Builders of machine tools, handling axes and conveyors need a flange-mounted AC servo motor that drives a ball screw, gearbox or roller directly through a clamping coupling. Some of their axes are vertical, so the load must stay put when power fails. The control must know its position at switch-on without a homing run. The motor works among dust and coolant, in air up to 40 °C, with no cooling supply. Its connectors must all face the same side so that the cables can be reached in a row of motors.

We expect to make 3,000 a year. We are a mid-sized drives maker with our own winding, machining and assembly. Our suppliers cover foundry work, forging, pressing, sheet metal, plastics, rubber, extrusions, sintered parts and electronics.

| Need | Target or limit |
|---|---|
| Continuous output | 3.5 kW, 16.7 Nm at 2000 rpm |
| Peak torque; top speed | 50.1 Nm; 2500 rpm |
| Servo amplifier gives | 146 V three-phase, 17 A, 51 A peak |
| Load at mid-length of the shaft end | 2058 N radial, 980 N thrust |
| Bearing life at 2000 rpm, full radial load | 20,000 h |
| Holding torque without power | 40 Nm or more, 0.5° backlash at most |
| Brake supply | 24 V DC, −10 % |
| Position | absolute, 100,000 steps a turn or more; turns kept with power off |
| Machine's flange | pilot 114.3 +0/−0.025, 3 high; four M12 on a 200 circle |
| Coupling | plain shaft 35 +0.010/0, tip 79 from the flange face |
| Cable plugs to MIL-DTL-5015 | power 24-10, brake 10SL-4, encoder 20-29 |
| Room | 260 behind the face; 200 square, connectors and their housings excepted; 160 above the axis |
| Mass | 28 kg at most |
| Sealing | IP65 |

Sizes in mm.

## Design

**Torque inside the square**

The rating fixes the first numbers: 3500 W at 2000 rpm is 16.7 Nm, and the peak is three times that. The 200 mm bolt circle wants a flange about 176 square. A 175 mm body behind it leaves room for a stator 160 mm outside, with 7.5 mm of frame at the middle of each flat. I take a bore of 104 and a stack of 85. At peak the gap surface then carries 50.1 / 0.052 = 963 N over 27,800 mm², or 35 kPa, and a third of that continuously. That is reasonable for a permanent-magnet machine without a fan.

Length decides the winding. With eight poles, a distributed winding has end turns about half a pole pitch high, 24 mm, plus some 8 mm of crossing bundles. Twelve single-tooth coils fit inside 14 mm at each end. The distributed winding would make the motor about 36 mm longer, some 283 mm behind the face, and the limit is 260. So I choose twelve slots. Each coil has 72 turns of 1.0 mm wire, and four are in parallel in each phase. At 17 A a wire carries 4.25 A, or 5.4 A/mm².

Twelve slots and eight poles cog every 15°. I split the magnets into two rows offset by 7.5°, half a cogging period, so that the main ripple cancels. The sixteen NdFeB arcs lie on a steel core of 95 mm under a 0.3 mm glass band, which leaves an air gap of 0.8 mm. At 2500 rpm a 38 g magnet pulls outward with 128 N. Eight in a row load the band to about 13 N/mm².

The frame could be cast or extruded. Over its 130 mm a casting with 1° of draft needs 2.3 mm of extra metal on each side of the bore. A sawn length of 6063 extrusion needs boring, tapping and a milled slot for the leads, and brings its grooves with it. The stack is 0.25 mm larger than the frame's bore and goes in at 180 °C, when the bore has grown by 0.59 mm. At 100 °C about 0.10 mm of interference is left, which still holds some 1,400 Nm, so I use no key. The grip runs out near 155 °C.

**Shaft and bearings**

The front bearing is the fixed one, so that heat doesn't move the coupling. The rear one floats against a wave spring. The bearing centres lie 23.1 and 145 mm behind the face and the radial load acts 41.5 mm before it, so the front bearing sees 2058 × 186.5 / 121.9 = 3,149 N.

I want a bearing 90 mm outside there, but the pilot stops me. The clamp screws must be reached from the front, inside the pilot. Between a 90 mm seat and the pilot's edge lie 12.15 mm. Half a 14 mm counterbore and half a 5.5 mm hole take 9.75 of them, which leaves 2.4 mm for two walls. An outside of 80 mm leaves 7.4 mm. A 6208 of that size, rated at 29.1 kN, would carry 3,096 N and last (29.1 / 3.096)³ million turns, about 6,900 h, where the brief asks for 20,000. So I take a double-row angular-contact bearing 3208, also 40 × 80 mm and rated at about 47 kN in catalogues. It is 12 mm wider, and shaft, frame and the flange's hub are longer by as much. A 5 mm steel plate and four M5 screws clamp its outer ring.

In bending, the C45 shaft carries most at the middle of the front bearing: 133 Nm on 40 mm gives 21 N/mm². The sharper notch is the front circlip groove, where 101.9 Nm on a 37.5 mm root gives 20 N/mm² before the notch effect. The brake's 54 Nm, worked out below, shear the 24.4 mm undercut at its hub with 19 N/mm². The core's 0.04 mm shrink fit presses with about 70 N/mm², good for some 2,300 Nm.

**Holding without power**

Springs apply the brake and a coil releases it. With one friction face, 40 Nm at a poor friction of 0.28 and a radius of 53.6 mm would need 2,665 N of spring. I estimate the hot coil's pull at 21.6 V as 2,060 N, so one face is out. Two faces need 1,333 N. Eight springs of 181 N give 1,448 N: 54 Nm at the lining's specified friction of 0.35, and 43.5 Nm at 0.28.

The lined disc slides on an involute spline between the armature and a fixed plate. Three posts set the 0.2 mm gap and are graded in length to the measured parts. That makes the brake a unit, tested on the bench and changed whole when worn. Yoke and armature are mild steel for the flux. The friction faces are ground and left bare.

**Reading position behind a brake**

A code disc straight on the motor shaft saves two bearings, but the shaft and the aluminium housings grow differently. Over 202 mm and 60 K that is 0.14 mm, against a gap of 0.6 mm between disc and sensor, and the front bearing's end play comes on top. I give the encoder its own preloaded pair of bearings and a 1:10 taper in the motor shaft. A flat spring mount with four links is stiff against turning and soft in other directions. The encoder can then be centred and calibrated before it is fitted. A lip seal on the shaft's tail keeps brake dust out.

**Making the pieces**

Flange, rear bracket and brake housing are gravity die castings in A356, with draft and 1.1 mm of stock on machined faces. The thin terminal box and encoder cover are pressure die-cast in A380. Laminations run to 510,000 a year, which pays for a progressive die; insulators and wedges are moulded. Armature, disc and plates stay at 3,000 each, so they are laser-cut and then ground or drilled. Shaft, core, yoke, hub and the encoder's body and shaft are turned. Bearings, seals, magnets, receptacles and screws are bought.

**Leads and assembly**

Enamelled copper rings join the coils. Three 3.5 mm² leads rise through a bushed slot in the frame to the terminal box, where their slack lies coiled so that the receptacle lifts clear. The brake's pigtail coils in its pedestal and ends in a keyed plug. Eight encoder wires loop behind a moulded cap, which keeps them off the turning screw head.

The wound stator is shrunk into the frame first. The banded rotor, balanced and then magnetised, gets its bearings and the flange and goes in from the front. Two short screws hold the rear bracket by itself. Hub and brake follow, then the brake housing, whose four long screws pass through the bracket into the frame. Receptacles, encoder and cover come next, and the shaft seal, rating plate and hot-surface sign last. For service, the encoder comes off from behind once its cover is removed. The brake lies in front of the encoder, so changing it means aligning the encoder to the poles again.

**Against the brief**

- Continuous output: to be tested in 40 °C air. I estimate 18 Nm at 17 A with hot magnets. Cold, the motor generates about 146 V at 2000 rpm, which is all that the amplifier gives, so the voltage has no margin. Driving the current takes more on top, so a cold motor falls short at 2000 rpm unless the amplifier weakens the field. The buyer has yet to say whether it can; if not, it must give more voltage, as fewer turns would lower the peak torque, which has no margin.
- Peak torque: to be tested. The estimate at 51 A is about 50 Nm, so there is no margin. If it falls short, the stack must grow; 13 mm of length are free.
- Top speed: to be tested. The magnet band is safe at 13 N/mm², as glass-epoxy tape bears several hundred, but at 2500 rpm the cold motor would generate about 182 V, so the amplifier must weaken the field, which is the same open question.
- Shaft loads: met for strength. Even a notch factor of 4 at the circlip groove gives only 80 N/mm², and C45 bears about 250 in reversed bending. Rearward thrust passes the front circlip, whose groove carries some 25 kN, and puts 245 N on each clamp screw, about 3 % of what an M5 bears.
- Bearing life: met for fatigue at the full radial load. The 3208 gives (47 / 3.149)³ million turns, about 27,700 h. If the full thrust were always there too, the load would count as 3149 + 0.78 × 980 = 3,913 N and the life would be about 14,400 h. In a case near 100 °C the grease may give out first, so its life must be worked out and the grease specified before release.
- Holding torque: met at the lining's specified friction of 0.35, with 53 Nm left once the gap has worn to 0.3 mm and the springs have lost 2 %. At 0.28 about 42.6 Nm is left with springs of nominal force, so weak springs could then take it below 40. Each set of eight is therefore measured before it goes in, and kept within 5 % of its nominal force. That leaves only 40.5 Nm, so the lining's friction and the springs' loss of force must still be measured on a hot, worn brake.
- Backlash: met at nominal sizes, 0.34°: 0.204° in the spline and 0.134° at the posts. The 0.16° left is only 0.06 mm at the spline, so the tolerances of disc, hub, posts and armature must still be set to fit within it.
- Release at 21.6 V: to be tested. At the wear limit I expect 1,670 N of pull against up to 1,490 N from springs 5 % strong, which is thin.
- Position: met within a turn, with 17 bits or 131,072 steps. The turn count is to be tested: it relies on a battery at the amplifier, and on a chip on the back of the encoder's board that counts turns from a ring magnet.
- Flange, shaft and plugs: met, as given; all three receptacles face upward.
- Room: met, with 247 mm behind the face, 176 mm square and 142 mm above the axis.
- Mass: about 26 kg by estimate, against 28; the first motor must be weighed to show it.
- IP65: to be tested. The receptacles are tight only with their plugs on.

The encoder's board lives in a case that may reach 100 °C, so its parts, the plug included, are of the 125 °C grade. Such a case also burns a hand, and without a fan the heat must leave through it and the flange. The motor therefore bears a hot-surface sign on top, in front of the terminal box, where it is seen by anyone who reaches for the cables, and the machine's builder must guard the motor where people can reach it.

design.py (build123d, millimetres) builds the pieces and their assembly, and ends with product, the parts list, where each made piece names the folder of its shop programs. Its other words: bodies: what moves as one, the first standing still; joins: how the copies of a body hold; joints: a tree, each at 0 in the pose drawn; after: joints that move first; stops: copies that meet at the end of a range; springs: their two ends; cables: drawn only; order: each copy with the way it comes from, and how far; show: about six seconds of the product at work; stands: false if it is held, hung or bolted down; mounted: what a wall, door or bench holds; carries: the load of its use; yearly: how many are made in a year; spec: the ratings, loads, sizes and flows of such a product; drives: what moves each axis; tools: tool points with their payload. Part 1 of 3:

FILE: design.py
"""AC servo motor, 3.5 kW at 2000 rpm, with holding brake and absolute encoder.

The shaft lies along x and the flange face is x = 0. Pieces on the shaft's axis are drawn with Z toward the rear and Y up.
"""
from functools import cache
from math import acos, copysign, cos, degrees, hypot, pi, radians, sin, tan

from build123d import *


# ---- stations along the shaft, from the flange face
SHAFT_TIP, SHAFT_SHOULDER = -79, -4
FRAME_X, BRACKET_X, HOUSING_X, COVER_X, END_X = 19.5, 149.5, 159.5, 207.5, 247
POWER_X, BRAKE_X, SIGNAL_X = 122.5, 178, 227.5
FRONT_BEARING_X, STACK_X, REAR_BEARING_X, HUB_X, SHAFT_END = 8, 47, 137, 178, 205

# ---- castings, fits and threads
STOCK, COVER_STOCK, DRAFT, CORE_DRAFT, CAST_R = 1.1, 0.6, 1, 2, 2
SPIGOT_PLAY, LEAD_IN, EDGE = 0.06, 0.5, 0.3
PITCH = {2: 0.4, 3: 0.5, 4: 0.7, 5: 0.8, 6: 1, 8: 1.25}
TAP_DRILL = {2: 1.6, 3: 2.5, 4: 3.3, 5: 4.2, 6: 5, 8: 6.8}
CLEARANCE = {2: 2.2, 3: 3.4, 4: 4.5, 5: 5.5, 6: 6.6, 8: 9}
DRILL_POINT, TAP_RUN_OUT = 140, 3  # degrees; pitches

# ---- flange: pilot 114.3 +0/-0.025 and four M12 on a 200 circle, the 180 frame size of servo motors
FLANGE_W, FLANGE_CORNERS, FLANGE_T, LAND_D, LAND_INSET = 176, 230, 18, 174.6, 2
PILOT_D, PILOT_H, MOUNT_PCD, MOUNT_D = 114.3, 3, 200, 13.5
TIE_PCD, TIE_POCKET_W, TIE_POCKET_H = 184, 18, 10.5
TIE_ANGLES, LOBE_ANGLES, DIAGONALS = (30, 120, 210, 300), (60, 150, 240, 330), (45, 135, 225, 315)
JACK_ANGLES = LOBE_ANGLES[::2]
CLAMP_PCD, CLAMP_BORE_D, CLAMP_BORE_H = 90, 14, 7.2
SEAL_D, SEAL_W = 60, 8
SEAL_LIP_D, RELIEF_D, RELIEF_H = 56, 71, 1.2
FLANGE_WEB, FLANGE_HUB_D, FLANGE_RIM_D, FLANGE_RIBS, FLANGE_RIB_TOP = 6.5, 99, 153, 8, 17
SPIGOT_H, RIB_T, CLAMP_GAP = 2.5, 4, 0.2
CLAMP_D, CLAMP_HOLE_D, CLAMP_T = 103, 71, 5
AXIS_Z = FLANGE_W / 2

# ---- frame
BODY_W, FLAT_W, SCOOP_R, EDGE_R = 175, 114, 15, 2
GROOVE_W, GROOVE_R, SIDE_GROOVE_H, TOP_GROOVE_H = 4, 0.5, 4, 2
SIDE_GROOVES, TOP_GROOVES = (27.5, 35.5), (32.5, 41, 49.5)
FRAME_L = BRACKET_X - FRAME_X
FRAME_REAR_D, TIE_THREAD = 158, 22
FRONT_SWELL, REAR_SWELL = 0, 0.03  # the shrunk-in stack widens the frame's rear seat, but not the front one, 25 mm away; flange and bracket are turned to fit them so, size on size
LEAD_SLOT_X, LEAD_SLOT_L, LEAD_SLOT_W, LEAD_SLOT_R = 134, 18, 16, 4.5
EARTH_X, EARTH_Y = 96.5, 8.5
JOINT_RING, COVER_RING = (162, 2), (72, 1.5)  # O-rings, bore and cord
RING_WIDTH, RING_DEPTH = 1.4, 0.75  # of the cord

# ---- rear bracket and brake housing
BRACKET_T, BRACKET_INSET = HOUSING_X - BRACKET_X, 0.2
BRACKET_WEB, BRACKET_RIM_D, BRACKET_HUB_D, BRACKET_HOLE_D, BRACKET_RIBS = 4.5, 151, 73, 44, 6
REAR_SPIGOT_D, REAR_SPIGOT_H, BOSS_D, BOSS_L = 160, 2, 12, 10
HOUSING_L, REAR_NOTCH_R, REAR_NOTCH_Z, FRONT_NOTCH_R, FRONT_NOTCH_H = COVER_X - HOUSING_X, 8.5, 36.5, 7.5, 10.5
HOUSING_WALL, PAD_D, PAD_H, DISH_D, DISH_H, DISH_T, DISH_HOLE_D = 4, 120, 0.5, 53, 2.2, 3.8, 23
DUST_SEAL_D, DUST_SEAL_W, SEAL_BOSS_D, SEAL_BOSS_H = 28, 4, 34, 1.5  # the lip seal between brake and encoder
COVER_BOSS_D, COVER_BOSS_L, COVER_THREAD = 10, 9.6, 6.1
COVER_SPIGOT_D, COVER_SPIGOT_BORE = 72, 65
PEDESTAL_W, PEDESTAL_TOP, PEDESTAL_BLEND = 26.4, 99.7, 2

# ---- terminal box and encoder cover
BOX_FRONT, BOX_REAR, BOX_W, BOX_H, BOX_LEAN, BOX_BULGE, BOX_R = 35.5, 23.5, 46.4, 29, 4.5, 1.1, 2
BOX_WALL, BOX_ROOF, BOX_RIM, COLUMN_W, COLUMN_R = 3, 3, 1, 6.4, 3
GASKET_T, GASKET_SET, BOX_GASKET_T, BOX_GASKET_SET = 1, 0.8, 2, 1.5  # free and squeezed
GASKET_PLAY, GASKET_WEB, GASKET_WINDOW, GASKET_HOLE, BUSH_T, BUSH_L = 0.3, 3.5, 25.4, 3.2, 1, 7
COVER_L, COVER_D, COVER_EDGE_R = END_X - COVER_X, 75, 1.5
FOOT_W, FOOT_H, FOOT_FLAT, EAR_R, EAR_BOSS_H = 82, 15.5, 55, 7, 17.5
EAR_T, EAR_BORE_D, COVER_WALL = 5, 7.6, 2.2
TOWER_W, TOWER_L, TOWER_TOP = 40, 39, 57
TOWER_ROOM, FOOT_CORE_D, FOOT_CORE_H, FOOT_CORE_AT = 33, 4.4, 12, (23.2, 35.8)
LABEL_L, LABEL_W, LABEL_T, LABEL_X = 42, 30, 0.2, 76
SIGN_W, SIGN_R, SIGN_X = 40, 2, 50  # the hot-surface sign, on top of the frame

# ---- box receptacles to MIL-DTL-5015; seat and top are heights over the axis
POWER = dict(name="receptacle MS3102A24-10P, 7 contacts size 8, 46 A", x=POWER_X, seat=BODY_W / 2 + BOX_H + GASKET_SET, top=142,
             thread=38.1, pitch=25.4 / 18, bore=33.4, flange=44.5, thick=3.2, holes=34.9, hole=3.7, rear=34.9, pin=3.6, rings=[(0, 1, 0), (9.5, 6, 30)])
BRAKE = dict(name="receptacle MS3102A10SL-4P, 2 contacts size 16, 13 A", x=BRAKE_X, seat=PEDESTAL_TOP + GASKET_SET, top=117,
             thread=15.9, pitch=25.4 / 24, bore=11.6, flange=25.4, thick=2.4, holes=18.3, hole=3.2, rear=15.9, pin=1.6, rings=[(2.4, 2, 90)])
SIGNAL = dict(name="receptacle MS3102A20-29P, 17 contacts size 16, 13 A", x=SIGNAL_X, seat=TOWER_TOP + GASKET_SET, top=80.5,
              thread=31.8, pitch=25.4 / 18, bore=27, flange=38.1, thick=3.2, holes=29.4, hole=3.2, rear=28.6, pin=1.6, rings=[(0, 1, 0), (4.6, 5, 0), (9.3, 11, 0)])
PIN_SETBACK, PIN_L, SHELL_REAR, CUP_L, PANEL_PLAY, RECEPTACLE_THREAD = 3, 11, 8, 5, 0.6, 6.5

# ---- stator: 12 slots, single-tooth coils of 72 turns, four in parallel a phase, in star
STATOR_D, STATOR_BORE, SHEET_T, SHEETS, SLOTS = 160, 104, 0.5, 170, 12
SHRINK_FIT = 0.25  # steel in aluminium: the frame takes the stack at 180 C; at 100 C 0.1 is left, which holds 1400 Nm and 17 kN
TOOTH_W, TOOTH_TIP, TOOTH_ROOT, SLOT_MOUTH, SLOT_R, SEAM_R, SEAMS = 14, 54, 69.5, 3, 0.5, 1.5, 6
LINER_T, LINER_R, LINER_TIP_W, CUFF = 0.25, 0.5, 12.9, 2.5  # liner and wedge stand out of the stack by the cuff
WEDGE_T, WEDGE_EDGE, WEDGE_LEAD, BLADE_T, BLADE_END = 1, 9.6, 1.5, 1.6, 71  # the head laps the liner by 3.3; the blade parts the slot's two phases
CAP_R, CAP_WALL, CHEEK_T, CHEEK_H, CHEEK_IN_W, CHEEK_OUT_W = 1.3, 1.8, 1.5, 14, 25, 23
PEG_R, PEG_W, PEG_L, PEG_H, PEG_PLAY = 71.5, 2, 3.5, 3, 0.1
BUS_R, BUS_D, BUS_FIRST, BUS_PITCH, PHASES, BUS_GAP, COMB_H, COMB_W = 73.4, 1.6, 3.6, 4.2, 3, 10, 2.6, 8
BUS_OPENINGS, LEAD_ANGLE, TAPE_D, TAPE_ARC = (270, 270, 300, 270), 90, 3.6, 8
COIL_BUILDS = (6.2, 8.8)  # at the tip and at the root; the winding needle has 2.6 between two coils
CAP_T, SLOT_PITCH = CUFF + CAP_R, 360 / SLOTS
STACK_L = SHEETS * SHEET_T
STACK_END = STACK_X + STACK_L
TOOTH_ANGLES = [(k + 0.5) * SLOT_PITCH for k in range(SLOTS)]
SLOT_ANGLES = [k * SLOT_PITCH for k in range(SLOTS)]
BUS_X = [STACK_END + BUS_FIRST + k * BUS_PITCH for k in range(PHASES)] + [STACK_X - BUS_FIRST]  # U, V, W behind the stack; the star ring in front
# each tail: its tooth's angle, its ring, and the side on which it leaves. The joints lie over the slots, midway between two combs
TAILS = [(a, bus, side) for k, a in enumerate(TOOTH_ANGLES) for bus, side in ((k % PHASES, 1), (PHASES, 1 if k % 2 else -1))]
BUS_JOINTS = sorted({(bus, (a + side * SLOT_PITCH / 2) % 360) for a, bus, side in TAILS} | {(bus, LEAD_ANGLE) for bus in range(PHASES)})

# ---- rotor: 8 poles in two rows, skewed against cogging
CORE_D, CORE_BORE, ROTOR_FIT = 95, 45, 0.04
POLES, MAGNET_L, MAGNET_T, MAGNET_ARC, SKEW, BAND_T = 8, 41.5, 3.4, 42, 7.5, 0.3
CAGE_W, CAGE_H, CAGE_PLAY, FINGER_W, FINGER_H = 1.5, 3.2, 0.1, 2.3, 2.8
BALANCE_T, BALANCE_FIT = 3, 0.09  # aluminium on steel: half of the fit is left when hot
ROTOR_D, BALANCE_BORE, ROW_L = CORE_D + 2 * MAGNET_T, CORE_BORE + ROTOR_FIT - BALANCE_FIT, (STACK_L - CAGE_W) / 2
END_PLAY = ROW_L - MAGNET_L  # between a magnet and its balance ring
MAGNET_PLACES = [(x, skew + k * 360 / POLES) for x, skew in ((STACK_X + END_PLAY, 0), (STACK_END - ROW_L, SKEW)) for k in range(POLES)]

# ---- shaft: output end 35 +0.010/0
SHAFT_D, SHAFT_CHAMFER, SHAFT_FILLET, CENTRE_D = 35, 1, 1, 8
FRONT_BEARING, REAR_BEARING, ENCODER_BEARING = (40, 80, 30.2), (30, 62, 16), (10, 19, 5)  # 3208, 6206, 6800
RACE_PLAY = 0.03
SEAT_FIT, COLLAR_D, SHOULDER_D, NECK_D, HUB_SEAT_D, TAIL_D, TAIL_L = 0.01, 50, 37, 29, 25, 20, 6  # k5 seats
UNDERCUT_W, UNDERCUT_H, REAR_SEAT_L, TAIL_LEAD = 2, 0.3, 21, 1.5
CIRCLIP = {40: (37.5, 1.75, 4.4), 30: (28.6, 1.5, 3.5), 25: (23.9, 1.2, 3), 10: (9.6, 1, 1.3)}  # DIN 471 groove, thickness, width
CLIP_PLAY = 0.1
KEY_W, KEY_H, KEY_L, KEY_DEPTH, HUB_KEYWAY = 8, 7, 16, 4, 3.3  # DIN 6885 A
TAPER_D, TAPER, TAPER_FIT, SOCKET_L, SOCKET_THREAD = 9.25, 1 / 10, 0.02, 11, 21  # 1:10 encoder taper
REAR_WAVE, WAVE_H, WAVE_PRELOAD = (51, 61, 0.5, 4), 2, 0.4  # bore, outside, strip and waves; 3.5 high when free, it gives 140 N as fitted

# ---- brake: 8 springs of 181 N on two bare faces of radius 53.6 hold 54 Nm at the lining's least friction of 0.35, and 43.5 Nm at 0.28;
#      the coil, hot at 21.6 V, releases it until the gap has worn to 0.3; spline and posts leave 0.34 degrees of backlash
YOKE_X, YOKE_D, YOKE_BORE, YOKE_L, COIL_IN_D, COIL_OUT_D, COIL_DEPTH, POTTING_T = 157.5, 144, 52, 22, 86, 117, 15, 0.7
POST_PCD, POST_ANGLES, BOLT_ANGLES, POST_D, POST_BORE, POST_THREAD, POST_PLAY, BOLT_NOTCH = 128, (0, 120, 240), (60, 180, 300), 10, 5.2, 14.5, 0.15, 12
POST_SEAT_D, POST_SEAT_H, POST_SPIGOT_L, POST_FIT, REAM_STOCK, REAM_SHORT = 7, 4.5, 4, 0.03, 0.2, 0.5
SPRINGS, SPRING_PCD, SPRING_D, SPRING_WIRE, SPRING_TURNS, SPRING_FREE, SPRING_POCKET_D, SPRING_POCKET_H = 8, 69, 12, 2, 4.5, 23.2, 12.5, 18
SPRING_ANGLES = [k * 360 / SPRINGS for k in range(SPRINGS)]
AIR_GAP, ARMATURE_T, DISC_T, LINING_T, PLATE_T, PLATE_BORE, PLATE_EDGE_R = 0.2, 5.8, 2.8, 2, 4.8, 60, 2
DISC_D, LINING_BORE, HUB_L, HUB_FIT, SUNK_HEAD_D = 116, 98, 18, 0.02, 11.2
MODULE, TEETH, PRESSURE_ANGLE, BACKLASH, SPLINE_MINOR = 1.5, 30, 20, 0.08, 43  # involute spline between hub and disc
HUB_D, HUB_ROOT_D, SPLINE_MAJOR = MODULE * (TEETH + 2), MODULE * (TEETH - 2.5), MODULE * (TEETH + 2.5)
JACK_Z, JACK_D, JACK_L, JACK_COLLAR, JACK_BORE, JACK_DEPTH, JACK_PITCH, PLUG_HEAD = 17, 7, 8, 1.5, 5, 6, 2, 2.5  # the coil's socket and plug
ARMATURE_X = YOKE_X + YOKE_L + AIR_GAP
DISC_X = ARMATURE_X + ARMATURE_T + LINING_T
PLATE_X = DISC_X + DISC_T + LINING_T
POST_L = PLATE_X - YOKE_X - YOKE_L  # graded in steps of 0.05 to the measured armature and disc: it sets the air gap

# ---- encoder
MOUNT_T, MOUNT_HOLE_D, MOUNT_PCD_OUT, LINK_W, LINK_GAP, LINK_ROOT, INNER_PAD_D, OUTER_PAD_D, MOUNT_R = 0.4, 14, 58.4, 1.2, 1, 6, 4.6, 6, 0.4
HOUSING_PADS, ENCODER_PADS, MOUNT_SCREW_HOLE = DIAGONALS[::2], DIAGONALS[1::2], 3.2
STANDOFF_AF, STANDOFF_STUD, MOUNT_STANDOFF, CAP_STANDOFF = 3.5, 5, 10, 5
ENCODER_D, ENCODER_L, NOSE_D, NOSE_L, NOSE_BORE, NOSE_LIP, WELL_D, WELL_H = 52, 20, 30, 9.5, 17, 1.3, 41.6, 6.5
ENCODER_X = COVER_X + MOUNT_T + MOUNT_STANDOFF - NOSE_L
SPACER_L, ENCODER_WAVE = 2, (16.2, 18.6, 0.2, 3)  # between the inner rings and between the outer rings: 9 N of preload, back to back
BOARD_X, BOARD_T, BOARD_HOLE_D, BOARD_PCD, BOARD_ANGLES, SMALL_THREAD = ENCODER_X + ENCODER_L, 1.6, 10, 46.6, (30, 150, 270), 6.5
SPINDLE_X, SPINDLE_SEAT_X, SPINDLE_BORE, SPINDLE_COLLAR_D, SPINDLE_COLLAR_L, TABLE_D, TABLE_T, DISC_PILOT_D = 195, 207, 6.2, 12.5, 1.2, 24, 2, 12
PULLER_THREAD = 8  # M6 back-off thread: the M5 screw passes its core, and an M6 screw in it pushes the taper out
CODE_D, CODE_T, CODE_PLAY, TRACK_R, RING_MAGNET_D, RING_MAGNET_T, GLUE_GAP = 40, 0.8, 0.2, 17.5, 16, 1.5, 0.04
LED_D, LED_HOLE, LED_LEGS, LED_LEG_L, LED_WIRE_HOLE, LED_NOTCH_W, LED_NOTCH_H, SENSOR_W, SENSOR_H = 3, 3.1, 2.54, 4, 1.5, 6, 2, 5, 2.1
HEADER_Y, HEADER_W, HEADER_L, HEADER_H, HEADER_WAYS, HEADER_PITCH, PLUG_OUT = 14.5, 13.2, 5, 4.2, 8, 1.25, 3
TURN_CHIP_W, TURN_CHIP_H, TURN_CHIP_Y = 3, 0.9, -8  # behind the board, over the ring magnet
LID_T, LID_H, LID_PLAY, WINDOW_W, WINDOW_H, WINDOW_Y = 1.2, 9.5, 0.5, 13, 5.5, 21.25  # the encoder's cap
SMALL_BEARINGS_X = [ENCODER_X + NOSE_LIP + k * (ENCODER_BEARING[2] + SPACER_L) for k in range(2)]
CODE_X, LID_X = SMALL_BEARINGS_X[1] + ENCODER_BEARING[2] + SPINDLE_COLLAR_L + TABLE_T, BOARD_X + BOARD_T + CAP_STANDOFF
SPINDLE_END = CODE_X + CODE_T + RING_MAGNET_T


# ---------------------------------------------------------------- shared sketches and features
def polar(r, angle):
    return r * cos(radians(angle)), r * sin(radians(angle))


def bolt_circle(d, angles):
    return [polar(d / 2, a) for a in angles]


def square(pitch):
    return [(i * pitch / 2, j * pitch / 2) for i, j in ((1, 1), (-1, 1), (-1, -1), (1, -1))]


def slope(height, angle=CORE_DRAFT):
    return height * tan(radians(angle))


def section(points, rounds=(), radius=2):
    """A half section of (radius, z) points, to revolve about Z; the corners listed in rounds are filleted."""
    with BuildSketch(Plane.XZ) as sketch:
        Polygon(*points, align=None)
        if rounds:
            fillet([sketch.vertices().sort_by_distance((*points[k], 0))[0] for k in rounds], radius)
    return sketch.sketch


def ring(bore, outside, z0, z1, edge=0.0):
    """The half section of a plain ring, its four corners chamfered by edge."""
    a, b = bore / 2, outside / 2
    if not edge:
        return section([(a, z0), (b, z0), (b, z1), (a, z1)])
    return section([(a + edge, z0), (b - edge, z0), (b, z0 + edge), (b, z1 - edge), (b - edge, z1), (a + edge, z1), (a, z1 - edge), (a, z0 + edge)])


def all_beyond(line, z):
    """The half section of all that lies between a machined line and the plane z."""
    return section([*line, (line[-1][0], z), (line[0][0], z)])


def groove_sizes(o_ring):
    """Inner and outer diameter and depth of a face groove for an O-ring."""
    bore, cord = o_ring
    return bore, bore + 2 * RING_WIDTH * cord, RING_DEPTH * cord


def ring_groove(o_ring, z, way):
    inner, outer, depth = groove_sizes(o_ring)
    return ring(inner, outer, z, z + way * depth)


def drill_depth(d, thread):
    return thread + TAP_RUN_OUT * PITCH[d]


@cache
def tapped_hole(d, thread):
    """A blind tapped hole below the origin, with its run-out and drill point."""
    r, deep = TAP_DRILL[d] / 2, drill_depth(d, thread)
    with BuildPart() as hole:
        revolve(section([(0, 0), (0, -deep - r / tan(radians(DRILL_POINT / 2))), (r, -deep), (r, -thread), (d / 2, -thread), (d / 2, 0)]), Axis.Z)
    return hole.part


def top_plane(height, z=0.0):
    """A plane over the axis of a piece on the shaft's axis; its normal points up and its x to the rear."""
    return Plane((0, height, z), x_dir=(0, 0, 1), z_dir=(0, 1, 0))


def body_outline(z, inset=0.0):
    """The section that frame, bracket and brake housing share: a square with scooped corners."""
    with BuildSketch(Plane.XY.offset(z)) as sketch:
        Rectangle(BODY_W - 2 * inset, FLAT_W - 2 * inset)
        Rectangle(FLAT_W - 2 * inset, BODY_W - 2 * inset)
        corners = sketch.vertices().sort_by_distance((0, 0, 0))
        fillet(corners[:4], SCOOP_R + inset)
        fillet(sketch.vertices().sort_by_distance((0, 0, 0))[-8:], EDGE_R)
    return sketch.sketch


def corner_notches(z, angles, radius):
    """Room for screw heads at the tie positions, open to the flat and to the scoop."""
    along, out = polar(TIE_PCD / 2, 60)
    size = 4 * radius
    with BuildSketch(Plane.XY.offset(z)) as sketch:
        for angle in angles:
            hand = 1 if angle % 90 == 60 else -1
            with Locations(Rot(0, 0, angle - 90 + 30 * hand)), Locations((hand * (along + radius), out + radius)):
                RectangleRounded(size, size, radius)
    return sketch.sketch


def ribbed_pocket(inner_d, outer_d, mouth, rib_top, floor, count, bosses=()):
    """The room round a bearing hub: an open ring from its mouth to the ribs' tops, and cells between the ribs from there to the floor."""
    lean, way = slope(abs(mouth - rib_top)), copysign(1, floor - rib_top)
    inner, outer = inner_d / 2 + lean, outer_d / 2 - lean
    with BuildSketch(Plane.XY.offset(rib_top)) as cells:
        Circle(outer - EDGE)
        Circle(inner + EDGE, mode=Mode.SUBTRACT)
        with PolarLocations(outer / 2, count):
            Rectangle(outer + 2, RIB_T, mode=Mode.SUBTRACT)
        if bosses:
            with Locations(*bosses):
                Circle(BOSS_D / 2, mode=Mode.SUBTRACT)
        fillet(cells.vertices(), CAST_R + 0.6)
    with BuildPart() as room:
        revolve(section([(inner, rib_top), (outer, rib_top), (outer_d / 2, mouth), (inner_d / 2, mouth)], (0, 1), CAST_R), Axis.Z)
        for face in cells.sketch.faces():
            with BuildPart():
                extrude(face.moved(Pos(0, 0, -way * CAST_R)), abs(floor - rib_top) + CAST_R, dir=(0, 0, way))
                draft([f for f in faces() if abs(f.normal_at().Z) < 0.5], Plane((0, 0, rib_top), z_dir=(0, 0, way)), CORE_DRAFT)
                fillet(faces().sort_by(Axis((0, 0, 0), (0, 0, way)))[-1].edges(), CAST_R)
    return room.part


def discs(z, d, centres):
    with BuildSketch(Plane.XY.offset(z)) as sketch:
        with Locations(*centres):
            Circle(d / 2)
    return sketch.sketch


# ---------------------------------------------------------------- flange
FLANGE_HUB_END = FRONT_BEARING_X + FRONT_BEARING[2] - CLAMP_GAP
SEAL_FLOOR, FLANGE_CORE_D = SEAL_W - PILOT_H, SEAL_LIP_D - 2 * STOCK
FLANGE_FACE = [(PILOT_D / 2 - LEAD_IN, -PILOT_H), (PILOT_D / 2, LEAD_IN - PILOT_H), (PILOT_D / 2, 0), (FLANGE_CORNERS / 2 + 1, 0)]
FLANGE_SEAL_BORE = [(SEAL_D / 2 + LEAD_IN, -PILOT_H), (SEAL_D / 2, LEAD_IN - PILOT_H), (SEAL_D / 2, SEAL_FLOOR), (SEAL_LIP_D / 2, SEAL_FLOOR)]
FLANGE_BEARING_BORE = [(FRONT_BEARING[1] / 2 + LEAD_IN, FLANGE_HUB_END), (FRONT_BEARING[1] / 2, FLANGE_HUB_END - LEAD_IN), (FRONT_BEARING[1] / 2, FRONT_BEARING_X),
                       (RELIEF_D / 2, FRONT_BEARING_X), (RELIEF_D / 2, FRONT_BEARING_X - RELIEF_H), (SEAL_LIP_D / 2, FRONT_BEARING_X - RELIEF_H), (SEAL_LIP_D / 2, SEAL_FLOOR)]


def spigot(d, root, way, height, reach, play=SPIGOT_PLAY):
    """The machined line of a spigot that stands from the face root along way, and of that face out to the radius reach."""
    r = (d - play) / 2
    return [(r - LEAD_IN, root + way * height), (r, root + way * (height - LEAD_IN)), (r, root), (reach, root)]


FACE_REACH = hypot(BODY_W, FLAT_W) / 2 + 1
FLANGE_SPIGOT = spigot(STATOR_D + FRONT_SWELL, FRAME_X, 1, SPIGOT_H, FACE_REACH, play=0)


@cache
def flange_casting():
    front, hub_end, rim_end = -PILOT_H - STOCK, FLANGE_HUB_END + STOCK, FRAME_X + SPIGOT_H + STOCK
    pilot, hub, seat, seal = PILOT_D / 2 + STOCK, FLANGE_HUB_D / 2, FRONT_BEARING[1] / 2 - STOCK, SEAL_D / 2 - STOCK
    with BuildPart() as part:
        with BuildSketch(Plane.XY.offset(FLANGE_T)):
            Rectangle(FLANGE_W, FLANGE_W)
            Circle(FLANGE_CORNERS / 2, mode=Mode.INTERSECT)
        extrude(amount=-FLANGE_T - STOCK, taper=DRAFT)
        revolve(section([(0, front), (pilot - slope(PILOT_H), front), (pilot, 0), (0, 0)]), Axis.Z)
        # land and spigot for the frame
        extrude(body_outline(FLANGE_T, LAND_INSET), FRAME_X + STOCK - FLANGE_T, taper=CORE_DRAFT)
        extrude(discs(FLANGE_T, LAND_D, [(0, 0)]), FRAME_X + STOCK - FLANGE_T, taper=CORE_DRAFT)
        extrude(discs(FRAME_X, STATOR_D + 2 * STOCK, [(0, 0)]), rim_end - FRAME_X, taper=CORE_DRAFT)
        # bearing hub in a ribbed pocket
        revolve(section([(0, FLANGE_T), (hub + 1, FLANGE_T), (hub + 1, hub_end), (0, hub_end)]), Axis.Z)
        add(ribbed_pocket(FLANGE_HUB_D, FLANGE_RIM_D, hub_end, FLANGE_RIB_TOP, FLANGE_WEB, FLANGE_RIBS), mode=Mode.SUBTRACT)
        # cored bores
        floor = FRONT_BEARING_X + STOCK
        revolve(section([(0, floor), (seat - slope(hub_end - floor, 1.5), floor), (seat, hub_end), (0, hub_end)], (1,), 1), Axis.Z, mode=Mode.SUBTRACT)
        revolve(section([(0, front), (seal, front), (seal - slope(SEAL_W), SEAL_FLOOR - STOCK), (0, SEAL_FLOOR - STOCK)], (2,), 1), Axis.Z, mode=Mode.SUBTRACT)
        extrude(discs(floor, FLANGE_CORE_D, [(0, 0)]), SEAL_FLOOR - STOCK - floor, taper=2 * CORE_DRAFT, mode=Mode.SUBTRACT)
        extrude(discs(-STOCK, MOUNT_D - 2 * STOCK, bolt_circle(MOUNT_PCD, DIAGONALS)), FLANGE_T - 2, taper=CORE_DRAFT, mode=Mode.SUBTRACT)
        # open pockets for the frame screws
        with BuildSketch(Plane.XY.offset(-STOCK)):
            for angle in TIE_ANGLES:
                with Locations(Location(polar(TIE_PCD / 2, angle), angle - 30)), Locations((TIE_POCKET_W / 2, 0)):
                    SlotCenterToCenter(TIE_POCKET_W, TIE_POCKET_W)
        extrude(amount=TIE_POCKET_H + STOCK, taper=CORE_DRAFT, mode=Mode.SUBTRACT)
    return part.part


def make_flange():
    with BuildPart() as part:
        add(flange_casting())
        revolve(all_beyond([(0, -PILOT_H), *FLANGE_FACE], -2 * PILOT_H), Axis.Z, mode=Mode.SUBTRACT)
        revolve(section([(0, -PILOT_H), *FLANGE_SEAL_BORE[:-1], *FLANGE_BEARING_BORE[::-1], (0, FLANGE_HUB_END)]), Axis.Z, mode=Mode.SUBTRACT)
        step = (FLANGE_HUB_D + FLANGE_RIM_D) / 4
        revolve(all_beyond([(0, FLANGE_HUB_END), (step, FLANGE_HUB_END), (step, FLANGE_SPIGOT[0][1]), *FLANGE_SPIGOT], STACK_X), Axis.Z, mode=Mode.SUBTRACT)
        revolve(ring_groove(JOINT_RING, FRAME_X, -1), Axis.Z, mode=Mode.SUBTRACT)
        for d, centres in ((MOUNT_D, bolt_circle(MOUNT_PCD, DIAGONALS)), (CLEARANCE[8], bolt_circle(TIE_PCD, TIE_ANGLES)), (8, bolt_circle(TIE_PCD, JACK_ANGLES))):
            with Locations(*centres):
                Hole(d / 2)
        with Locations(Plane.XY.offset(-PILOT_H).reverse()), Locations(*bolt_circle(CLAMP_PCD, DIAGONALS)):
            CounterBoreHole(CLEARANCE[5] / 2, CLAMP_BORE_D / 2, CLAMP_BORE_H)
    return part.part


def bearing_plate_outline():
    with BuildSketch() as sketch:
        Circle(CLAMP_D / 2)
        Circle(CLAMP_HOLE_D / 2, mode=Mode.SUBTRACT)
    return sketch.sketch


def make_bearing_plate():
    with BuildPart() as part:
        extrude(bearing_plate_outline(), CLAMP_T)
        with Locations(*bolt_circle(CLAMP_PCD, DIAGONALS)):
            Hole(5 / 2)
    return part.part


# ---------------------------------------------------------------- frame
STACK_SEAT_L = STACK_END - FRAME_X
FRAME_BORE = [(STATOR_D / 2 + LEAD_IN, 0), (STATOR_D / 2, LEAD_IN), (STATOR_D / 2, STACK_SEAT_L), (FRAME_REAR_D / 2, STACK_SEAT_L),
              (FRAME_REAR_D / 2, FRAME_L - LEAD_IN), (FRAME_REAR_D / 2 + LEAD_IN, FRAME_L)]


def frame_outline():
    with BuildSketch() as sketch:
        add(body_outline(0))
        for side in (1, -1):
            with Locations(*[(side * BODY_W / 2, s * g) for g in SIDE_GROOVES for s in (1, -1)]):
                RectangleRounded(2 * SIDE_GROOVE_H, GROOVE_W, GROOVE_R, mode=Mode.SUBTRACT)
            with Locations(*[(s * g, side * BODY_W / 2) for g in TOP_GROOVES for s in (1, -1)]):
                RectangleRounded(GROOVE_W, 2 * TOP_GROOVE_H, GROOVE_R, mode=Mode.SUBTRACT)
        lips = [v for v in sketch.vertices() if max(abs(v.X), abs(v.Y)) > BODY_W / 2 - 0.01 and min(abs(v.X), abs(v.Y)) < FLAT_W / 2 - EDGE_R - 0.01]
        fillet(lips, GROOVE_R)
    return sketch.sketch


def make_frame():
    with BuildPart() as part:
        extrude(frame_outline(), FRAME_L)
        revolve(section([(0, 0), *FRAME_BORE, (0, FRAME_L)]), Axis.Z, mode=Mode.SUBTRACT)
        with Locations(*[Location((x, y, 0), (180, 0, 0)) for x, y in bolt_circle(TIE_PCD, TIE_ANGLES)]):
            add(tapped_hole(8, TIE_THREAD), mode=Mode.SUBTRACT)
        with Locations(*[(x, y, FRAME_L) for x, y in bolt_circle(TIE_PCD, TIE_ANGLES + JACK_ANGLES)]):
            add(tapped_hole(8, TIE_THREAD), mode=Mode.SUBTRACT)
        # under the terminal box: lead slot, thread for earth, and the box's four blind threads
        with BuildSketch(top_plane(BODY_W / 2, -FRAME_X)):
            with Locations((LEAD_SLOT_X, 0)):
                RectangleRounded(LEAD_SLOT_L, LEAD_SLOT_W, LEAD_SLOT_R)
            with Locations((EARTH_X, EARTH_Y)):
                Circle(4 / 2)
        extrude(amount=-BODY_W / 4, mode=Mode.SUBTRACT)
        with Locations(top_plane(BODY_W / 2, POWER_X - FRAME_X)), Locations(*square(POWER["holes"])):
            add(tapped_hole(3, RECEPTACLE_THREAD), mode=Mode.SUBTRACT)
    return part.part


def make_rating_plate():
    with BuildPart() as part:
        with BuildSketch():
            RectangleRounded(LABEL_L, LABEL_W, EDGE_R)
        extrude(amount=LABEL_T)
    return part.part


def make_hot_sign():
    """A triangular sign, its tip toward the rear."""
    with BuildPart() as part:
        with BuildSketch() as sketch:
            RegularPolygon(SIGN_W / 3 ** 0.5, 3)
            fillet(sketch.vertices(), SIGN_R)
        extrude(amount=LABEL_T)
    return part.part


# ---------------------------------------------------------------- rear bracket
BRACKET_HUB_END = REAR_BEARING_X - BRACKET_X
BRACKET_FLOOR = BRACKET_HUB_END + REAR_BEARING[2] + WAVE_H
YOKE_SEAT, BRACKET_END, YOKE_RECESS_D = YOKE_X - BRACKET_X, BRACKET_T + REAR_SPIGOT_H, YOKE_D + 2 * SPIGOT_PLAY
BRACKET_FRONT = spigot(FRAME_REAR_D + REAR_SWELL, 0, -1, SPIGOT_H, FACE_REACH, play=0)
BRACKET_REAR = spigot(REAR_SPIGOT_D, BRACKET_T, 1, REAR_SPIGOT_H, FACE_REACH)
BRACKET_RECESS = [(YOKE_RECESS_D / 2 + LEAD_IN, BRACKET_END), (YOKE_RECESS_D / 2, BRACKET_END - LEAD_IN), (YOKE_RECESS_D / 2, YOKE_SEAT), (BRACKET_HOLE_D / 2, YOKE_SEAT)]
BRACKET_BORE = [(REAR_BEARING[1] / 2 + LEAD_IN, BRACKET_HUB_END), (REAR_BEARING[1] / 2, BRACKET_HUB_END + LEAD_IN), (REAR_BEARING[1] / 2, BRACKET_FLOOR),
                (BRACKET_HOLE_D / 2, BRACKET_FLOOR)]


@cache
def bracket_casting():
    hub_end, web, back = BRACKET_HUB_END - STOCK, YOKE_SEAT - BRACKET_WEB, BRACKET_T + STOCK
    seat = REAR_BEARING[1] / 2 - STOCK
    with BuildPart() as part:
        extrude(body_outline(back, BRACKET_INSET), -back - STOCK, taper=1.5 * DRAFT)
        # spigots, recess for the yoke, ribbed web, bearing hub and bosses for the brake
        extrude(discs(back, REAR_SPIGOT_D + 2 * STOCK, [(0, 0)]), REAR_SPIGOT_H, taper=CORE_DRAFT)
        extrude(discs(BRACKET_END + STOCK, YOKE_D - 2 * STOCK, [(0, 0)]), YOKE_SEAT - BRACKET_END, taper=2 * CORE_DRAFT, mode=Mode.SUBTRACT)
        extrude(discs(0, FRAME_REAR_D + 2 * STOCK, [(0, 0)]), -SPIGOT_H - STOCK, taper=CORE_DRAFT)
        extrude(discs(0, BRACKET_HUB_D + 2, [(0, 0)]), hub_end)
        add(ribbed_pocket(BRACKET_HUB_D, BRACKET_RIM_D, hub_end, YOKE_SEAT - BOSS_L, web, BRACKET_RIBS, bolt_circle(POST_PCD, BOLT_ANGLES)), mode=Mode.SUBTRACT)
        floor = BRACKET_FLOOR - STOCK
        revolve(section([(0, floor), (seat - slope(floor - hub_end, 1.5), floor), (seat, hub_end), (0, hub_end)], (1,), 1), Axis.Z, mode=Mode.SUBTRACT)
        extrude(discs(floor, BRACKET_HOLE_D - 2 * STOCK, [(0, 0)]), YOKE_SEAT + STOCK - floor, taper=2 * CORE_DRAFT, mode=Mode.SUBTRACT)
    return part.part


def make_rear_bracket():
    with BuildPart() as part:
        add(bracket_casting())
        step = (BRACKET_HUB_D + BRACKET_RIM_D) / 4
        revolve(all_beyond([(0, BRACKET_HUB_END), (step, BRACKET_HUB_END), (step, -SPIGOT_H), *BRACKET_FRONT], BRACKET_HUB_END - BRACKET_T), Axis.Z, mode=Mode.SUBTRACT)
        revolve(all_beyond([(0, YOKE_SEAT), *BRACKET_RECESS[-2::-1], *BRACKET_REAR], 2 * BRACKET_T), Axis.Z, mode=Mode.SUBTRACT)
        revolve(section([(0, BRACKET_HUB_END), *BRACKET_BORE, BRACKET_RECESS[-1], (0, YOKE_SEAT)]), Axis.Z, mode=Mode.SUBTRACT)
        revolve(ring_groove(JOINT_RING, 0, 1), Axis.Z, mode=Mode.SUBTRACT)
        revolve(ring_groove(JOINT_RING, BRACKET_T, -1), Axis.Z, mode=Mode.SUBTRACT)
        with Locations(*bolt_circle(TIE_PCD, TIE_ANGLES + JACK_ANGLES)):
            Hole(CLEARANCE[8] / 2)
        with Locations(*bolt_circle(POST_PCD, BOLT_ANGLES)):
            Hole(6 / 2)
    return part.part


# ---------------------------------------------------------------- brake housing
ROOM_L = HOUSING_L - HOUSING_WALL
HOUSING_SEAT = [(REAR_SPIGOT_D / 2 + LEAD_IN, 0), (REAR_SPIGOT_D / 2, LEAD_IN), (REAR_SPIGOT_D / 2, REAR_SPIGOT_H + 1), (REAR_SPIGOT_D / 2 - 2, REAR_SPIGOT_H + 1)]
HOUSING_REAR = spigot(COVER_SPIGOT_D, HOUSING_L, 1, SPIGOT_H, PAD_D / 2 + 1)
DISH_FLOOR = HOUSING_L - DISH_H
DUST_SEAL_FLOOR, SEAL_BOSS_END = DISH_FLOOR - DUST_SEAL_W, DISH_FLOOR - DISH_T - SEAL_BOSS_H
HOUSING_DISH = [(COVER_SPIGOT_BORE / 2, HOUSING_L + SPIGOT_H), (COVER_SPIGOT_BORE / 2, HOUSING_L), (DISH_D / 2, HOUSING_L), (DISH_D / 2, DISH_FLOOR),
                (DUST_SEAL_D / 2 + LEAD_IN, DISH_FLOOR), (DUST_SEAL_D / 2, DISH_FLOOR - LEAD_IN), (DUST_SEAL_D / 2, DUST_SEAL_FLOOR),
                (DISH_HOLE_D / 2, DUST_SEAL_FLOOR), (DISH_HOLE_D / 2, SEAL_BOSS_END - 1)]
COVER_PITCH = FOOT_W - 2 * EAR_R


def pedestal_core():
    """The cored hole under the brake receptacle."""
    with BuildPart() as core:
        with BuildSketch(top_plane(PEDESTAL_TOP, BRAKE_X - HOUSING_X)):
            Circle(BRAKE["rear"] / 2 + PANEL_PLAY)
        extrude(amount=YOKE_D / 2 - PEDESTAL_TOP, taper=1.5 * DRAFT)
    return core.part


def front_notches():
    """Room for the heads of the bracket's two screws."""
    with BuildPart() as room:
        extrude(corner_notches(FRONT_NOTCH_H, JACK_ANGLES, FRONT_NOTCH_R), -FRONT_NOTCH_H - 2 * STOCK, taper=-CORE_DRAFT)
    return room.part


@cache
def housing_casting():
    back, room, dish = HOUSING_L - PAD_H, REAR_SPIGOT_D / 2 - STOCK, DISH_FLOOR - DISH_T
    with BuildPart() as part:
        extrude(body_outline(-STOCK), back + STOCK, taper=DRAFT)
        fillet(part.faces().sort_by(Axis.Z)[-1].edges(), 1)
        extrude(corner_notches(REAR_NOTCH_Z, TIE_ANGLES, REAR_NOTCH_R), HOUSING_L - REAR_NOTCH_Z, taper=-CORE_DRAFT, mode=Mode.SUBTRACT)
        add(front_notches(), mode=Mode.SUBTRACT)
        # pedestal for the brake receptacle
        with BuildSketch(top_plane(PEDESTAL_TOP, BRAKE_X - HOUSING_X)):
            RectangleRounded(PEDESTAL_W, PEDESTAL_W, EDGE_R)
        extrude(amount=room + 2 - PEDESTAL_TOP, taper=-1.5 * DRAFT)
        fillet(part.edges().filter_by_position(Axis.Y, BODY_W / 2 - 2, BODY_W / 2).filter_by(lambda e: e.length < 2 * PEDESTAL_W and abs(e.center().X) < PEDESTAL_W), PEDESTAL_BLEND)
        # room for the brake, and seat for the encoder
        revolve(section([(0, -STOCK), (room, -STOCK), (room - slope(ROOM_L, 1.5), ROOM_L), (COVER_SPIGOT_D / 2, ROOM_L), (COVER_SPIGOT_BORE / 2, dish),
                         (SEAL_BOSS_D / 2 + SEAL_BOSS_H, dish), (SEAL_BOSS_D / 2, SEAL_BOSS_END), (0, SEAL_BOSS_END)], (2,), 3), Axis.Z, mode=Mode.SUBTRACT)
        extrude(discs(ROOM_L + 1, COVER_BOSS_D, square(COVER_PITCH)), HOUSING_L - COVER_BOSS_L - ROOM_L - 1, taper=CORE_DRAFT)
        extrude(discs(back, PAD_D, [(0, 0)]), PAD_H + STOCK, taper=5 * CORE_DRAFT)
        extrude(discs(HOUSING_L, COVER_SPIGOT_D + 2 * STOCK, [(0, 0)]), SPIGOT_H + STOCK, taper=CORE_DRAFT)
        extrude(discs(HOUSING_L + SPIGOT_H + STOCK, COVER_SPIGOT_BORE - 2 * STOCK, [(0, 0)]), -SPIGOT_H, taper=2 * CORE_DRAFT, mode=Mode.SUBTRACT)
        extrude(discs(HOUSING_L + STOCK, DISH_D - 2 * STOCK, [(0, 0)]), -DISH_H, taper=2 * CORE_DRAFT, mode=Mode.SUBTRACT)
        extrude(discs(SEAL_BOSS_END, DISH_HOLE_D - 2 * STOCK, [(0, 0)]), DISH_FLOOR + STOCK - SEAL_BOSS_END, taper=2 * CORE_DRAFT, mode=Mode.SUBTRACT)
        add(pedestal_core(), mode=Mode.SUBTRACT)
        # cored holes in the eight lobes
        extrude(discs(-STOCK, CLEARANCE[8] - 2 * STOCK, bolt_circle(TIE_PCD, TIE_ANGLES)), REAR_NOTCH_Z - 10, taper=1.5 * DRAFT, mode=Mode.SUBTRACT)
        extrude(discs(-STOCK, CLEARANCE[8] + 1, bolt_circle(TIE_PCD, LOBE_ANGLES)), ROOM_L - 2, taper=1.5 * DRAFT, mode=Mode.SUBTRACT)
    return part.part


def make_brake_housing():
    with BuildPart() as part:
        add(housing_casting())
        revolve(all_beyond([(FACE_REACH, 0), *HOUSING_SEAT, (0, HOUSING_SEAT[-1][1])], -BRACKET_T), Axis.Z, mode=Mode.SUBTRACT)
        revolve(all_beyond([(0, HOUSING_DISH[-1][1]), *HOUSING_DISH[::-1], *HOUSING_REAR], HOUSING_L + BRACKET_T), Axis.Z, mode=Mode.SUBTRACT)
        revolve(ring_groove(COVER_RING, HOUSING_L, -1), Axis.Z, mode=Mode.SUBTRACT)
        with Locations(*bolt_circle(TIE_PCD, TIE_ANGLES)):
            Hole(CLEARANCE[8] / 2)
        with Locations(*[(x, y, HOUSING_L) for x, y in square(COVER_PITCH)]):
            add(tapped_hole(4, COVER_THREAD), mode=Mode.SUBTRACT)
        with Locations(*bolt_circle(MOUNT_PCD_OUT, HOUSING_PADS)):
            Hole(3 / 2)
        with Locations(top_plane(PEDESTAL_TOP, BRAKE_X - HOUSING_X)), Locations(*square(BRAKE["holes"])):
            add(tapped_hole(3, RECEPTACLE_THREAD), mode=Mode.SUBTRACT)
    return part.part


# ---------------------------------------------------------------- terminal box: origin under the receptacle, z up
def box_side(inset, height):
    """The box seen from the side: its front wall leans back in an arc."""
    front, rear = inset - BOX_FRONT, BOX_REAR - inset
    with BuildSketch(Plane.XZ) as sketch:
        with BuildLine():
            ThreePointArc((front, 0), (front + BOX_LEAN / 2 - BOX_BULGE * 0.8, BOX_H / 2), (front + BOX_LEAN, BOX_H))
            Polyline((front + BOX_LEAN, BOX_H), (rear + 1, BOX_H), (rear + 1, 0), (front, 0))
        make_face()
        Rectangle(4 * BOX_FRONT, 2 * height, mode=Mode.INTERSECT)
    return sketch.sketch


def box_body(inset, height, taper, radius):
    with BuildPart() as part:
        with BuildSketch():
            with Locations(((BOX_REAR - BOX_FRONT - 2) / 2, 0)):
                Rectangle(BOX_FRONT + BOX_REAR + 2 - 2 * inset, BOX_W - 2 * inset)
        extrude(amount=BOX_H, taper=taper)
        extrude(box_side(inset, height), BOX_W, both=True, mode=Mode.INTERSECT)
        fillet([e for e in part.edges() if e.bounding_box().size.Z > height / 2], radius)
        fillet(part.faces().sort_by(Axis.Z)[-1].edges(), radius / 2)
    return part.part


def box_foot(inset):
    with BuildSketch() as sketch:
        with Locations(((BOX_REAR - BOX_FRONT) / 2, 0)):
            RectangleRounded(BOX_FRONT + BOX_REAR - 2 * inset, BOX_W - 2 * inset, BOX_R)
    return sketch.sketch


@cache
def box_casting():
    with BuildPart() as room:
        add(box_body(BOX_WALL, BOX_H - BOX_ROOF, CORE_DRAFT, BOX_R))
        with BuildSketch():  # columns for the screws, tied to the walls
            for x, y in square(POWER["holes"]):
                wide = 2 * COLUMN_W if x > 0 else COLUMN_W
                with Locations((x + (wide - COLUMN_W) / 2, y + copysign(COLUMN_W / 2, y))):
                    RectangleRounded(wide, 2 * COLUMN_W, COLUMN_R)
        extrude(amount=BOX_H, taper=-1.5 * DRAFT, mode=Mode.SUBTRACT)
    with BuildPart() as part:
        add(box_body(0, BOX_H, DRAFT, BOX_R))
        add(room.part, mode=Mode.SUBTRACT)
        # the rim round the gasket lands on bare metal: it sets the squeeze and earths the box
        extrude(box_foot(BOX_RIM), BOX_GASKET_SET, taper=CORE_DRAFT, mode=Mode.SUBTRACT)
        extrude(discs(BOX_H, POWER["rear"] + 2 * PANEL_PLAY, [(0, 0)]), -BOX_ROOF, taper=2 * CORE_DRAFT, mode=Mode.SUBTRACT)
    return part.part


def make_terminal_box():
    with BuildPart() as part:
        add(box_casting())
        with Locations(*square(POWER["holes"])):
            Hole(CLEARANCE[3] / 2)
    return part.part

def make_box_gasket():
    """A gasket with a bush that lines the frame's lead slot, and a window for the earth lug."""
    window = BOX_FRONT - GASKET_WEB
    with BuildPart() as part:
        extrude(box_foot(BOX_RIM + GASKET_PLAY), BOX_GASKET_T)
        with BuildSketch():
            with Locations((LEAD_SLOT_X - POWER_X, 0)):
                RectangleRounded(LEAD_SLOT_L, LEAD_SLOT_W, LEAD_SLOT_R)
        extrude(amount=-BUSH_L)
        with BuildSketch():
            with Locations((LEAD_SLOT_X - POWER_X, 0)):
                RectangleRounded(LEAD_SLOT_L - 2 * BUSH_T, LEAD_SLOT_W - 2 * BUSH_T, LEAD_SLOT_R - BUSH_T)
            with Locations((-window / 2, 0)):
                RectangleRounded(window, GASKET_WINDOW, BOX_R)
            with Locations(*square(POWER["holes"])):
                Circle(GASKET_HOLE / 2)
        extrude(amount=BUSH_L, both=True, mode=Mode.SUBTRACT)
    return part.part


# ---------------------------------------------------------------- encoder cover
COVER_SEAT = [(COVER_SPIGOT_D / 2 + LEAD_IN / 2, 0), (COVER_SPIGOT_D / 2, LEAD_IN / 2), (COVER_SPIGOT_D / 2, SPIGOT_H + 0.5), (COVER_SPIGOT_D / 2 - 2, SPIGOT_H + 0.5)]
FOOT_CORES = [(i * x, j * y) for x, y in (FOOT_CORE_AT, FOOT_CORE_AT[::-1]) for i, j in square(2)]


def tower_core():
    """The room in the tower, between four columns for the receptacle's screws."""
    with BuildPart() as core:
        with BuildSketch(top_plane(TOWER_TOP, SIGNAL_X - COVER_X)) as sketch:
            Rectangle(TOWER_ROOM, SIGNAL["holes"] - COLUMN_W)
            Rectangle(SIGNAL["holes"] - COLUMN_W, TOWER_ROOM)
            fillet(sketch.vertices().sort_by_distance((0, 0, 0))[:4], COLUMN_R)
            fillet(sketch.vertices().sort_by_distance((0, 0, 0))[-8:], 1.5)
        extrude(amount=-TOWER_TOP / 2, taper=1.5 * DRAFT)
    return core.part


@cache
def cover_casting():
    room, inside = COVER_SPIGOT_D / 2 - COVER_STOCK / 2, COVER_L - COVER_WALL
    with BuildPart() as part:
        revolve(section([(0, -COVER_STOCK), (COVER_D / 2 + slope(FOOT_H, DRAFT), -COVER_STOCK), (COVER_D / 2 - slope(COVER_L - FOOT_H, DRAFT), COVER_L), (0, COVER_L)], (2,), COVER_EDGE_R), Axis.Z)
        # square foot: relieved at the lower corners for its screws, with sunk bosses at the upper ones
        with BuildSketch(Plane.XY.offset(-COVER_STOCK)):
            RectangleRounded(FOOT_W, FOOT_W, EAR_R)
        extrude(amount=FOOT_H + COVER_STOCK, taper=1.5 * DRAFT)
        with BuildSketch(Plane.XY.offset(EAR_T)):
            with Locations(*square(FOOT_FLAT + FOOT_W / 2)[2:]):
                RectangleRounded(FOOT_W / 2, FOOT_W / 2, EAR_R)
        extrude(amount=FOOT_H, taper=-CORE_DRAFT, mode=Mode.SUBTRACT)
        upper = square(COVER_PITCH)[:2]
        extrude(discs(FOOT_H, 2 * EAR_R - 1, upper), EAR_BOSS_H - FOOT_H, taper=CORE_DRAFT)
        fillet(part.edges().filter_by_position(Axis.Z, EAR_BOSS_H - 0.1, EAR_BOSS_H + 0.1), COVER_EDGE_R)
        extrude(discs(EAR_T, EAR_BORE_D, upper), EAR_BOSS_H, taper=-CORE_DRAFT, mode=Mode.SUBTRACT)
        # tower for the receptacle
        with BuildSketch(Plane.XY.offset(-COVER_STOCK)):
            with Locations((0, TOWER_TOP)):
                Rectangle(TOWER_W + 1, TOWER_TOP)
        extrude(amount=TOWER_L + COVER_STOCK, taper=0.8 * DRAFT)
        split(bisect_by=top_plane(TOWER_TOP), keep=Keep.BOTTOM)
        revolve(section([(0, -COVER_STOCK), (room, -COVER_STOCK), (room - slope(inside, 1.5), inside), (0, inside)], (2,), 1.5), Axis.Z, mode=Mode.SUBTRACT)
        add(tower_core(), mode=Mode.SUBTRACT)
        extrude(discs(-COVER_STOCK, FOOT_CORE_D, FOOT_CORES), FOOT_CORE_H, taper=1.5 * CORE_DRAFT, mode=Mode.SUBTRACT)
    return part.part


def make_encoder_cover():
    with BuildPart() as part:
        add(cover_casting())
        revolve(all_beyond([(FOOT_W, 0), *COVER_SEAT, (0, COVER_SEAT[-1][1])], -EAR_T), Axis.Z, mode=Mode.SUBTRACT)
        with Locations(*square(COVER_PITCH)):
            Hole(CLEARANCE[4] / 2)
        with Locations(top_plane(TOWER_TOP, SIGNAL_X - COVER_X)), Locations(*square(SIGNAL["holes"])):
            add(tapped_hole(3, RECEPTACLE_THREAD), mode=Mode.SUBTRACT)
    return part.part


# ---------------------------------------------------------------- stator
def beside(r, w):
    """The point r along a tooth and w beside its middle, toward the slot that lies about the X axis."""
    half = radians(SLOT_PITCH / 2)
    return r * cos(half) + w * sin(half), r * sin(half) - w * cos(half)


def over_slot(r):
    """Where the faces that lie r along two neighbouring teeth meet, in the middle of their slot."""
    return r / cos(radians(SLOT_PITCH / 2)), 0


def both_sides(side, middle):
    return [(x, -y) for x, y in side] + [middle] + side[::-1]


def slot_points():
    """One slot about the X axis, from its mouth round to its mouth."""
    half = radians(SLOT_PITCH / 2)
    lip = beside(TOOTH_TIP, (TOOTH_TIP * sin(half) - SLOT_MOUTH / 2) / cos(half))
    return both_sides([(STATOR_BORE / 2 - 2, SLOT_MOUTH / 2), lip, beside(TOOTH_TIP, TOOTH_W / 2), beside(TOOTH_ROOT, TOOTH_W / 2)], over_slot(TOOTH_ROOT))


def lamination_outline():
    with BuildSketch() as slot:
        Polygon(*slot_points(), align=None)
        fillet(slot.vertices().filter_by_position(Axis.X, STATOR_BORE / 2, STATOR_D), SLOT_R)
    with BuildSketch() as sketch:
        Circle((STATOR_D + SHRINK_FIT) / 2)
        Circle(STATOR_BORE / 2, mode=Mode.SUBTRACT)
        with PolarLocations(0, SLOTS):
            add(slot.sketch, mode=Mode.SUBTRACT)
        with PolarLocations(STATOR_D / 2, SEAMS, TOOTH_ANGLES[0]):  # grooves for the weld seams, and for the jigs that stack and shrink the stator
            Circle(SEAM_R, mode=Mode.SUBTRACT)
        with PolarLocations(PEG_R, SLOTS, TOOTH_ANGLES[0]):  # holes for the insulators' pegs
            SlotOverall(PEG_L, PEG_W, rotation=90, mode=Mode.SUBTRACT)
    return sketch.sketch


def make_lamination():
    with BuildPart() as part:
        extrude(lamination_outline(), SHEET_T)
    return part.part


def liner_points(inset):
    """The slot's wall from lip to lip, or the line that lies inset inside it."""
    tip, flank, root = TOOTH_TIP + inset, TOOTH_W / 2 + inset, TOOTH_ROOT - inset
    return both_sides([beside(tip, LINER_TIP_W), beside(tip, flank), beside(root, flank)], over_slot(root))


def make_slot_liner():
    """One piece of film round the whole slot that lies about the X axis."""
    outside, inside = liner_points(0), liner_points(LINER_T)
    with BuildPart() as part:
        with BuildSketch() as sketch:
            Polygon(*outside, *inside[::-1], align=None)
            for corners, radius in ((inside, LINER_R), (outside, LINER_R + LINER_T)):
                fillet([sketch.vertices().sort_by_distance((*p, 0))[0] for p in corners[1:-1]], radius)
        extrude(amount=STACK_L / 2 + CUFF, both=True)
    return part.part


COIL_IN, COIL_OUT, COIL_WINDOW = TOOTH_TIP + LINER_T + WEDGE_T, TOOTH_ROOT - LINER_T, TOOTH_W + 2 * LINER_T
CHEEK_R = BUS_R - BUS_D / 2


def make_slot_wedge():
    """A T that shuts the slot: its head lies between the liner's lips and the coils, its blade between the coils. Z points out along the slot's middle."""
    half, (low, edge) = STACK_L / 2 + CUFF, beside(COIL_IN - WEDGE_T, WEDGE_EDGE)
    eave, ridge, thick = beside(COIL_IN, WEDGE_EDGE)[0], over_slot(COIL_IN)[0], BLADE_T / 2
    with BuildPart() as part:
        with BuildSketch(Plane.YZ):
            side = [(low, edge), (eave, edge), (ridge - slope(thick, SLOT_PITCH / 2), thick), (BLADE_END, thick - slope(BLADE_END - ridge, DRAFT))]
            Polygon(*[(y, z) for z, y in side], *[(-y, z) for z, y in side[::-1]], (0, over_slot(COIL_IN - WEDGE_T)[0]), align=None)
        extrude(amount=half, both=True)
        with BuildSketch(Plane.XZ):  # lead-ins on the blade
            Polygon((-half, 0), (half, 0), (half, ridge), (half - WEDGE_LEAD, BLADE_END), (WEDGE_LEAD - half, BLADE_END), (-half, ridge), align=None)
        extrude(amount=edge, both=True, mode=Mode.INTERSECT)
        with BuildSketch():  # and on the head
            Rectangle(2 * half, 2 * edge)
            chamfer(vertices(), WEDGE_LEAD)
        extrude(amount=BLADE_END, mode=Mode.INTERSECT)
    return part.part


def make_insulator():
    """A saddle on the end of the tooth that lies along X, between the cuffs of two liners; its comb carries the bus rings."""
    with BuildSketch() as comb:
        Circle(CHEEK_R + COMB_H)
        Rectangle(2 * STATOR_D, COMB_W, mode=Mode.INTERSECT)
    with BuildPart() as part:
        with BuildSketch(Plane.YZ.offset(TOOTH_TIP - 1)) as saddle:
            Rectangle(TOOTH_W, CAP_T, align=(Align.CENTER, Align.MIN))
            fillet(saddle.vertices().group_by(Axis.Y)[-1], CAP_R)
        extrude(amount=TOOTH_ROOT - TOOTH_TIP + 2)
        with BuildSketch():  # inner cheek, with a rib for the end turns
            with Locations((TOOTH_TIP, 0)):
                Rectangle(CHEEK_T, CHEEK_IN_W, align=(Align.MAX, Align.CENTER))
                Rectangle(COIL_IN - TOOTH_TIP, TOOTH_W / 2, align=(Align.MIN, Align.CENTER))
        extrude(amount=CHEEK_H, taper=0.6 * DRAFT)
        with BuildSketch():
            with Locations((TOOTH_ROOT, 0)):
                Rectangle(CHEEK_H, CHEEK_OUT_W, align=(Align.MIN, Align.CENTER))
        extrude(amount=CHEEK_H, taper=0.6 * DRAFT)
        with BuildSketch():
            Circle(STATOR_D)
            Circle(CHEEK_R - 0.3, mode=Mode.SUBTRACT)
            add(comb.sketch, mode=Mode.SUBTRACT)
        extrude(amount=CHEEK_H, mode=Mode.SUBTRACT)
        for k in range(PHASES):
            z = BUS_FIRST + k * BUS_PITCH
            revolve(ring(2 * CHEEK_R, STATOR_D, z - BUS_D / 2, z + BUS_D / 2), Axis.Z, mode=Mode.SUBTRACT)
        with BuildSketch():  # the saddle is hollow below
            with Locations(((TOOTH_TIP + TOOTH_ROOT) / 2, 0)):
                RectangleRounded(TOOTH_ROOT - TOOTH_TIP - CAP_WALL, TOOTH_W - 2 * CAP_WALL, CAP_R)
        extrude(amount=CAP_T - CAP_WALL, taper=DRAFT, mode=Mode.SUBTRACT)
        with BuildSketch():
            with Locations((PEG_R, 0)):
                SlotOverall(PEG_L - PEG_PLAY, PEG_W - PEG_PLAY, rotation=90)
        extrude(amount=-PEG_H, taper=DRAFT)
    return part.part
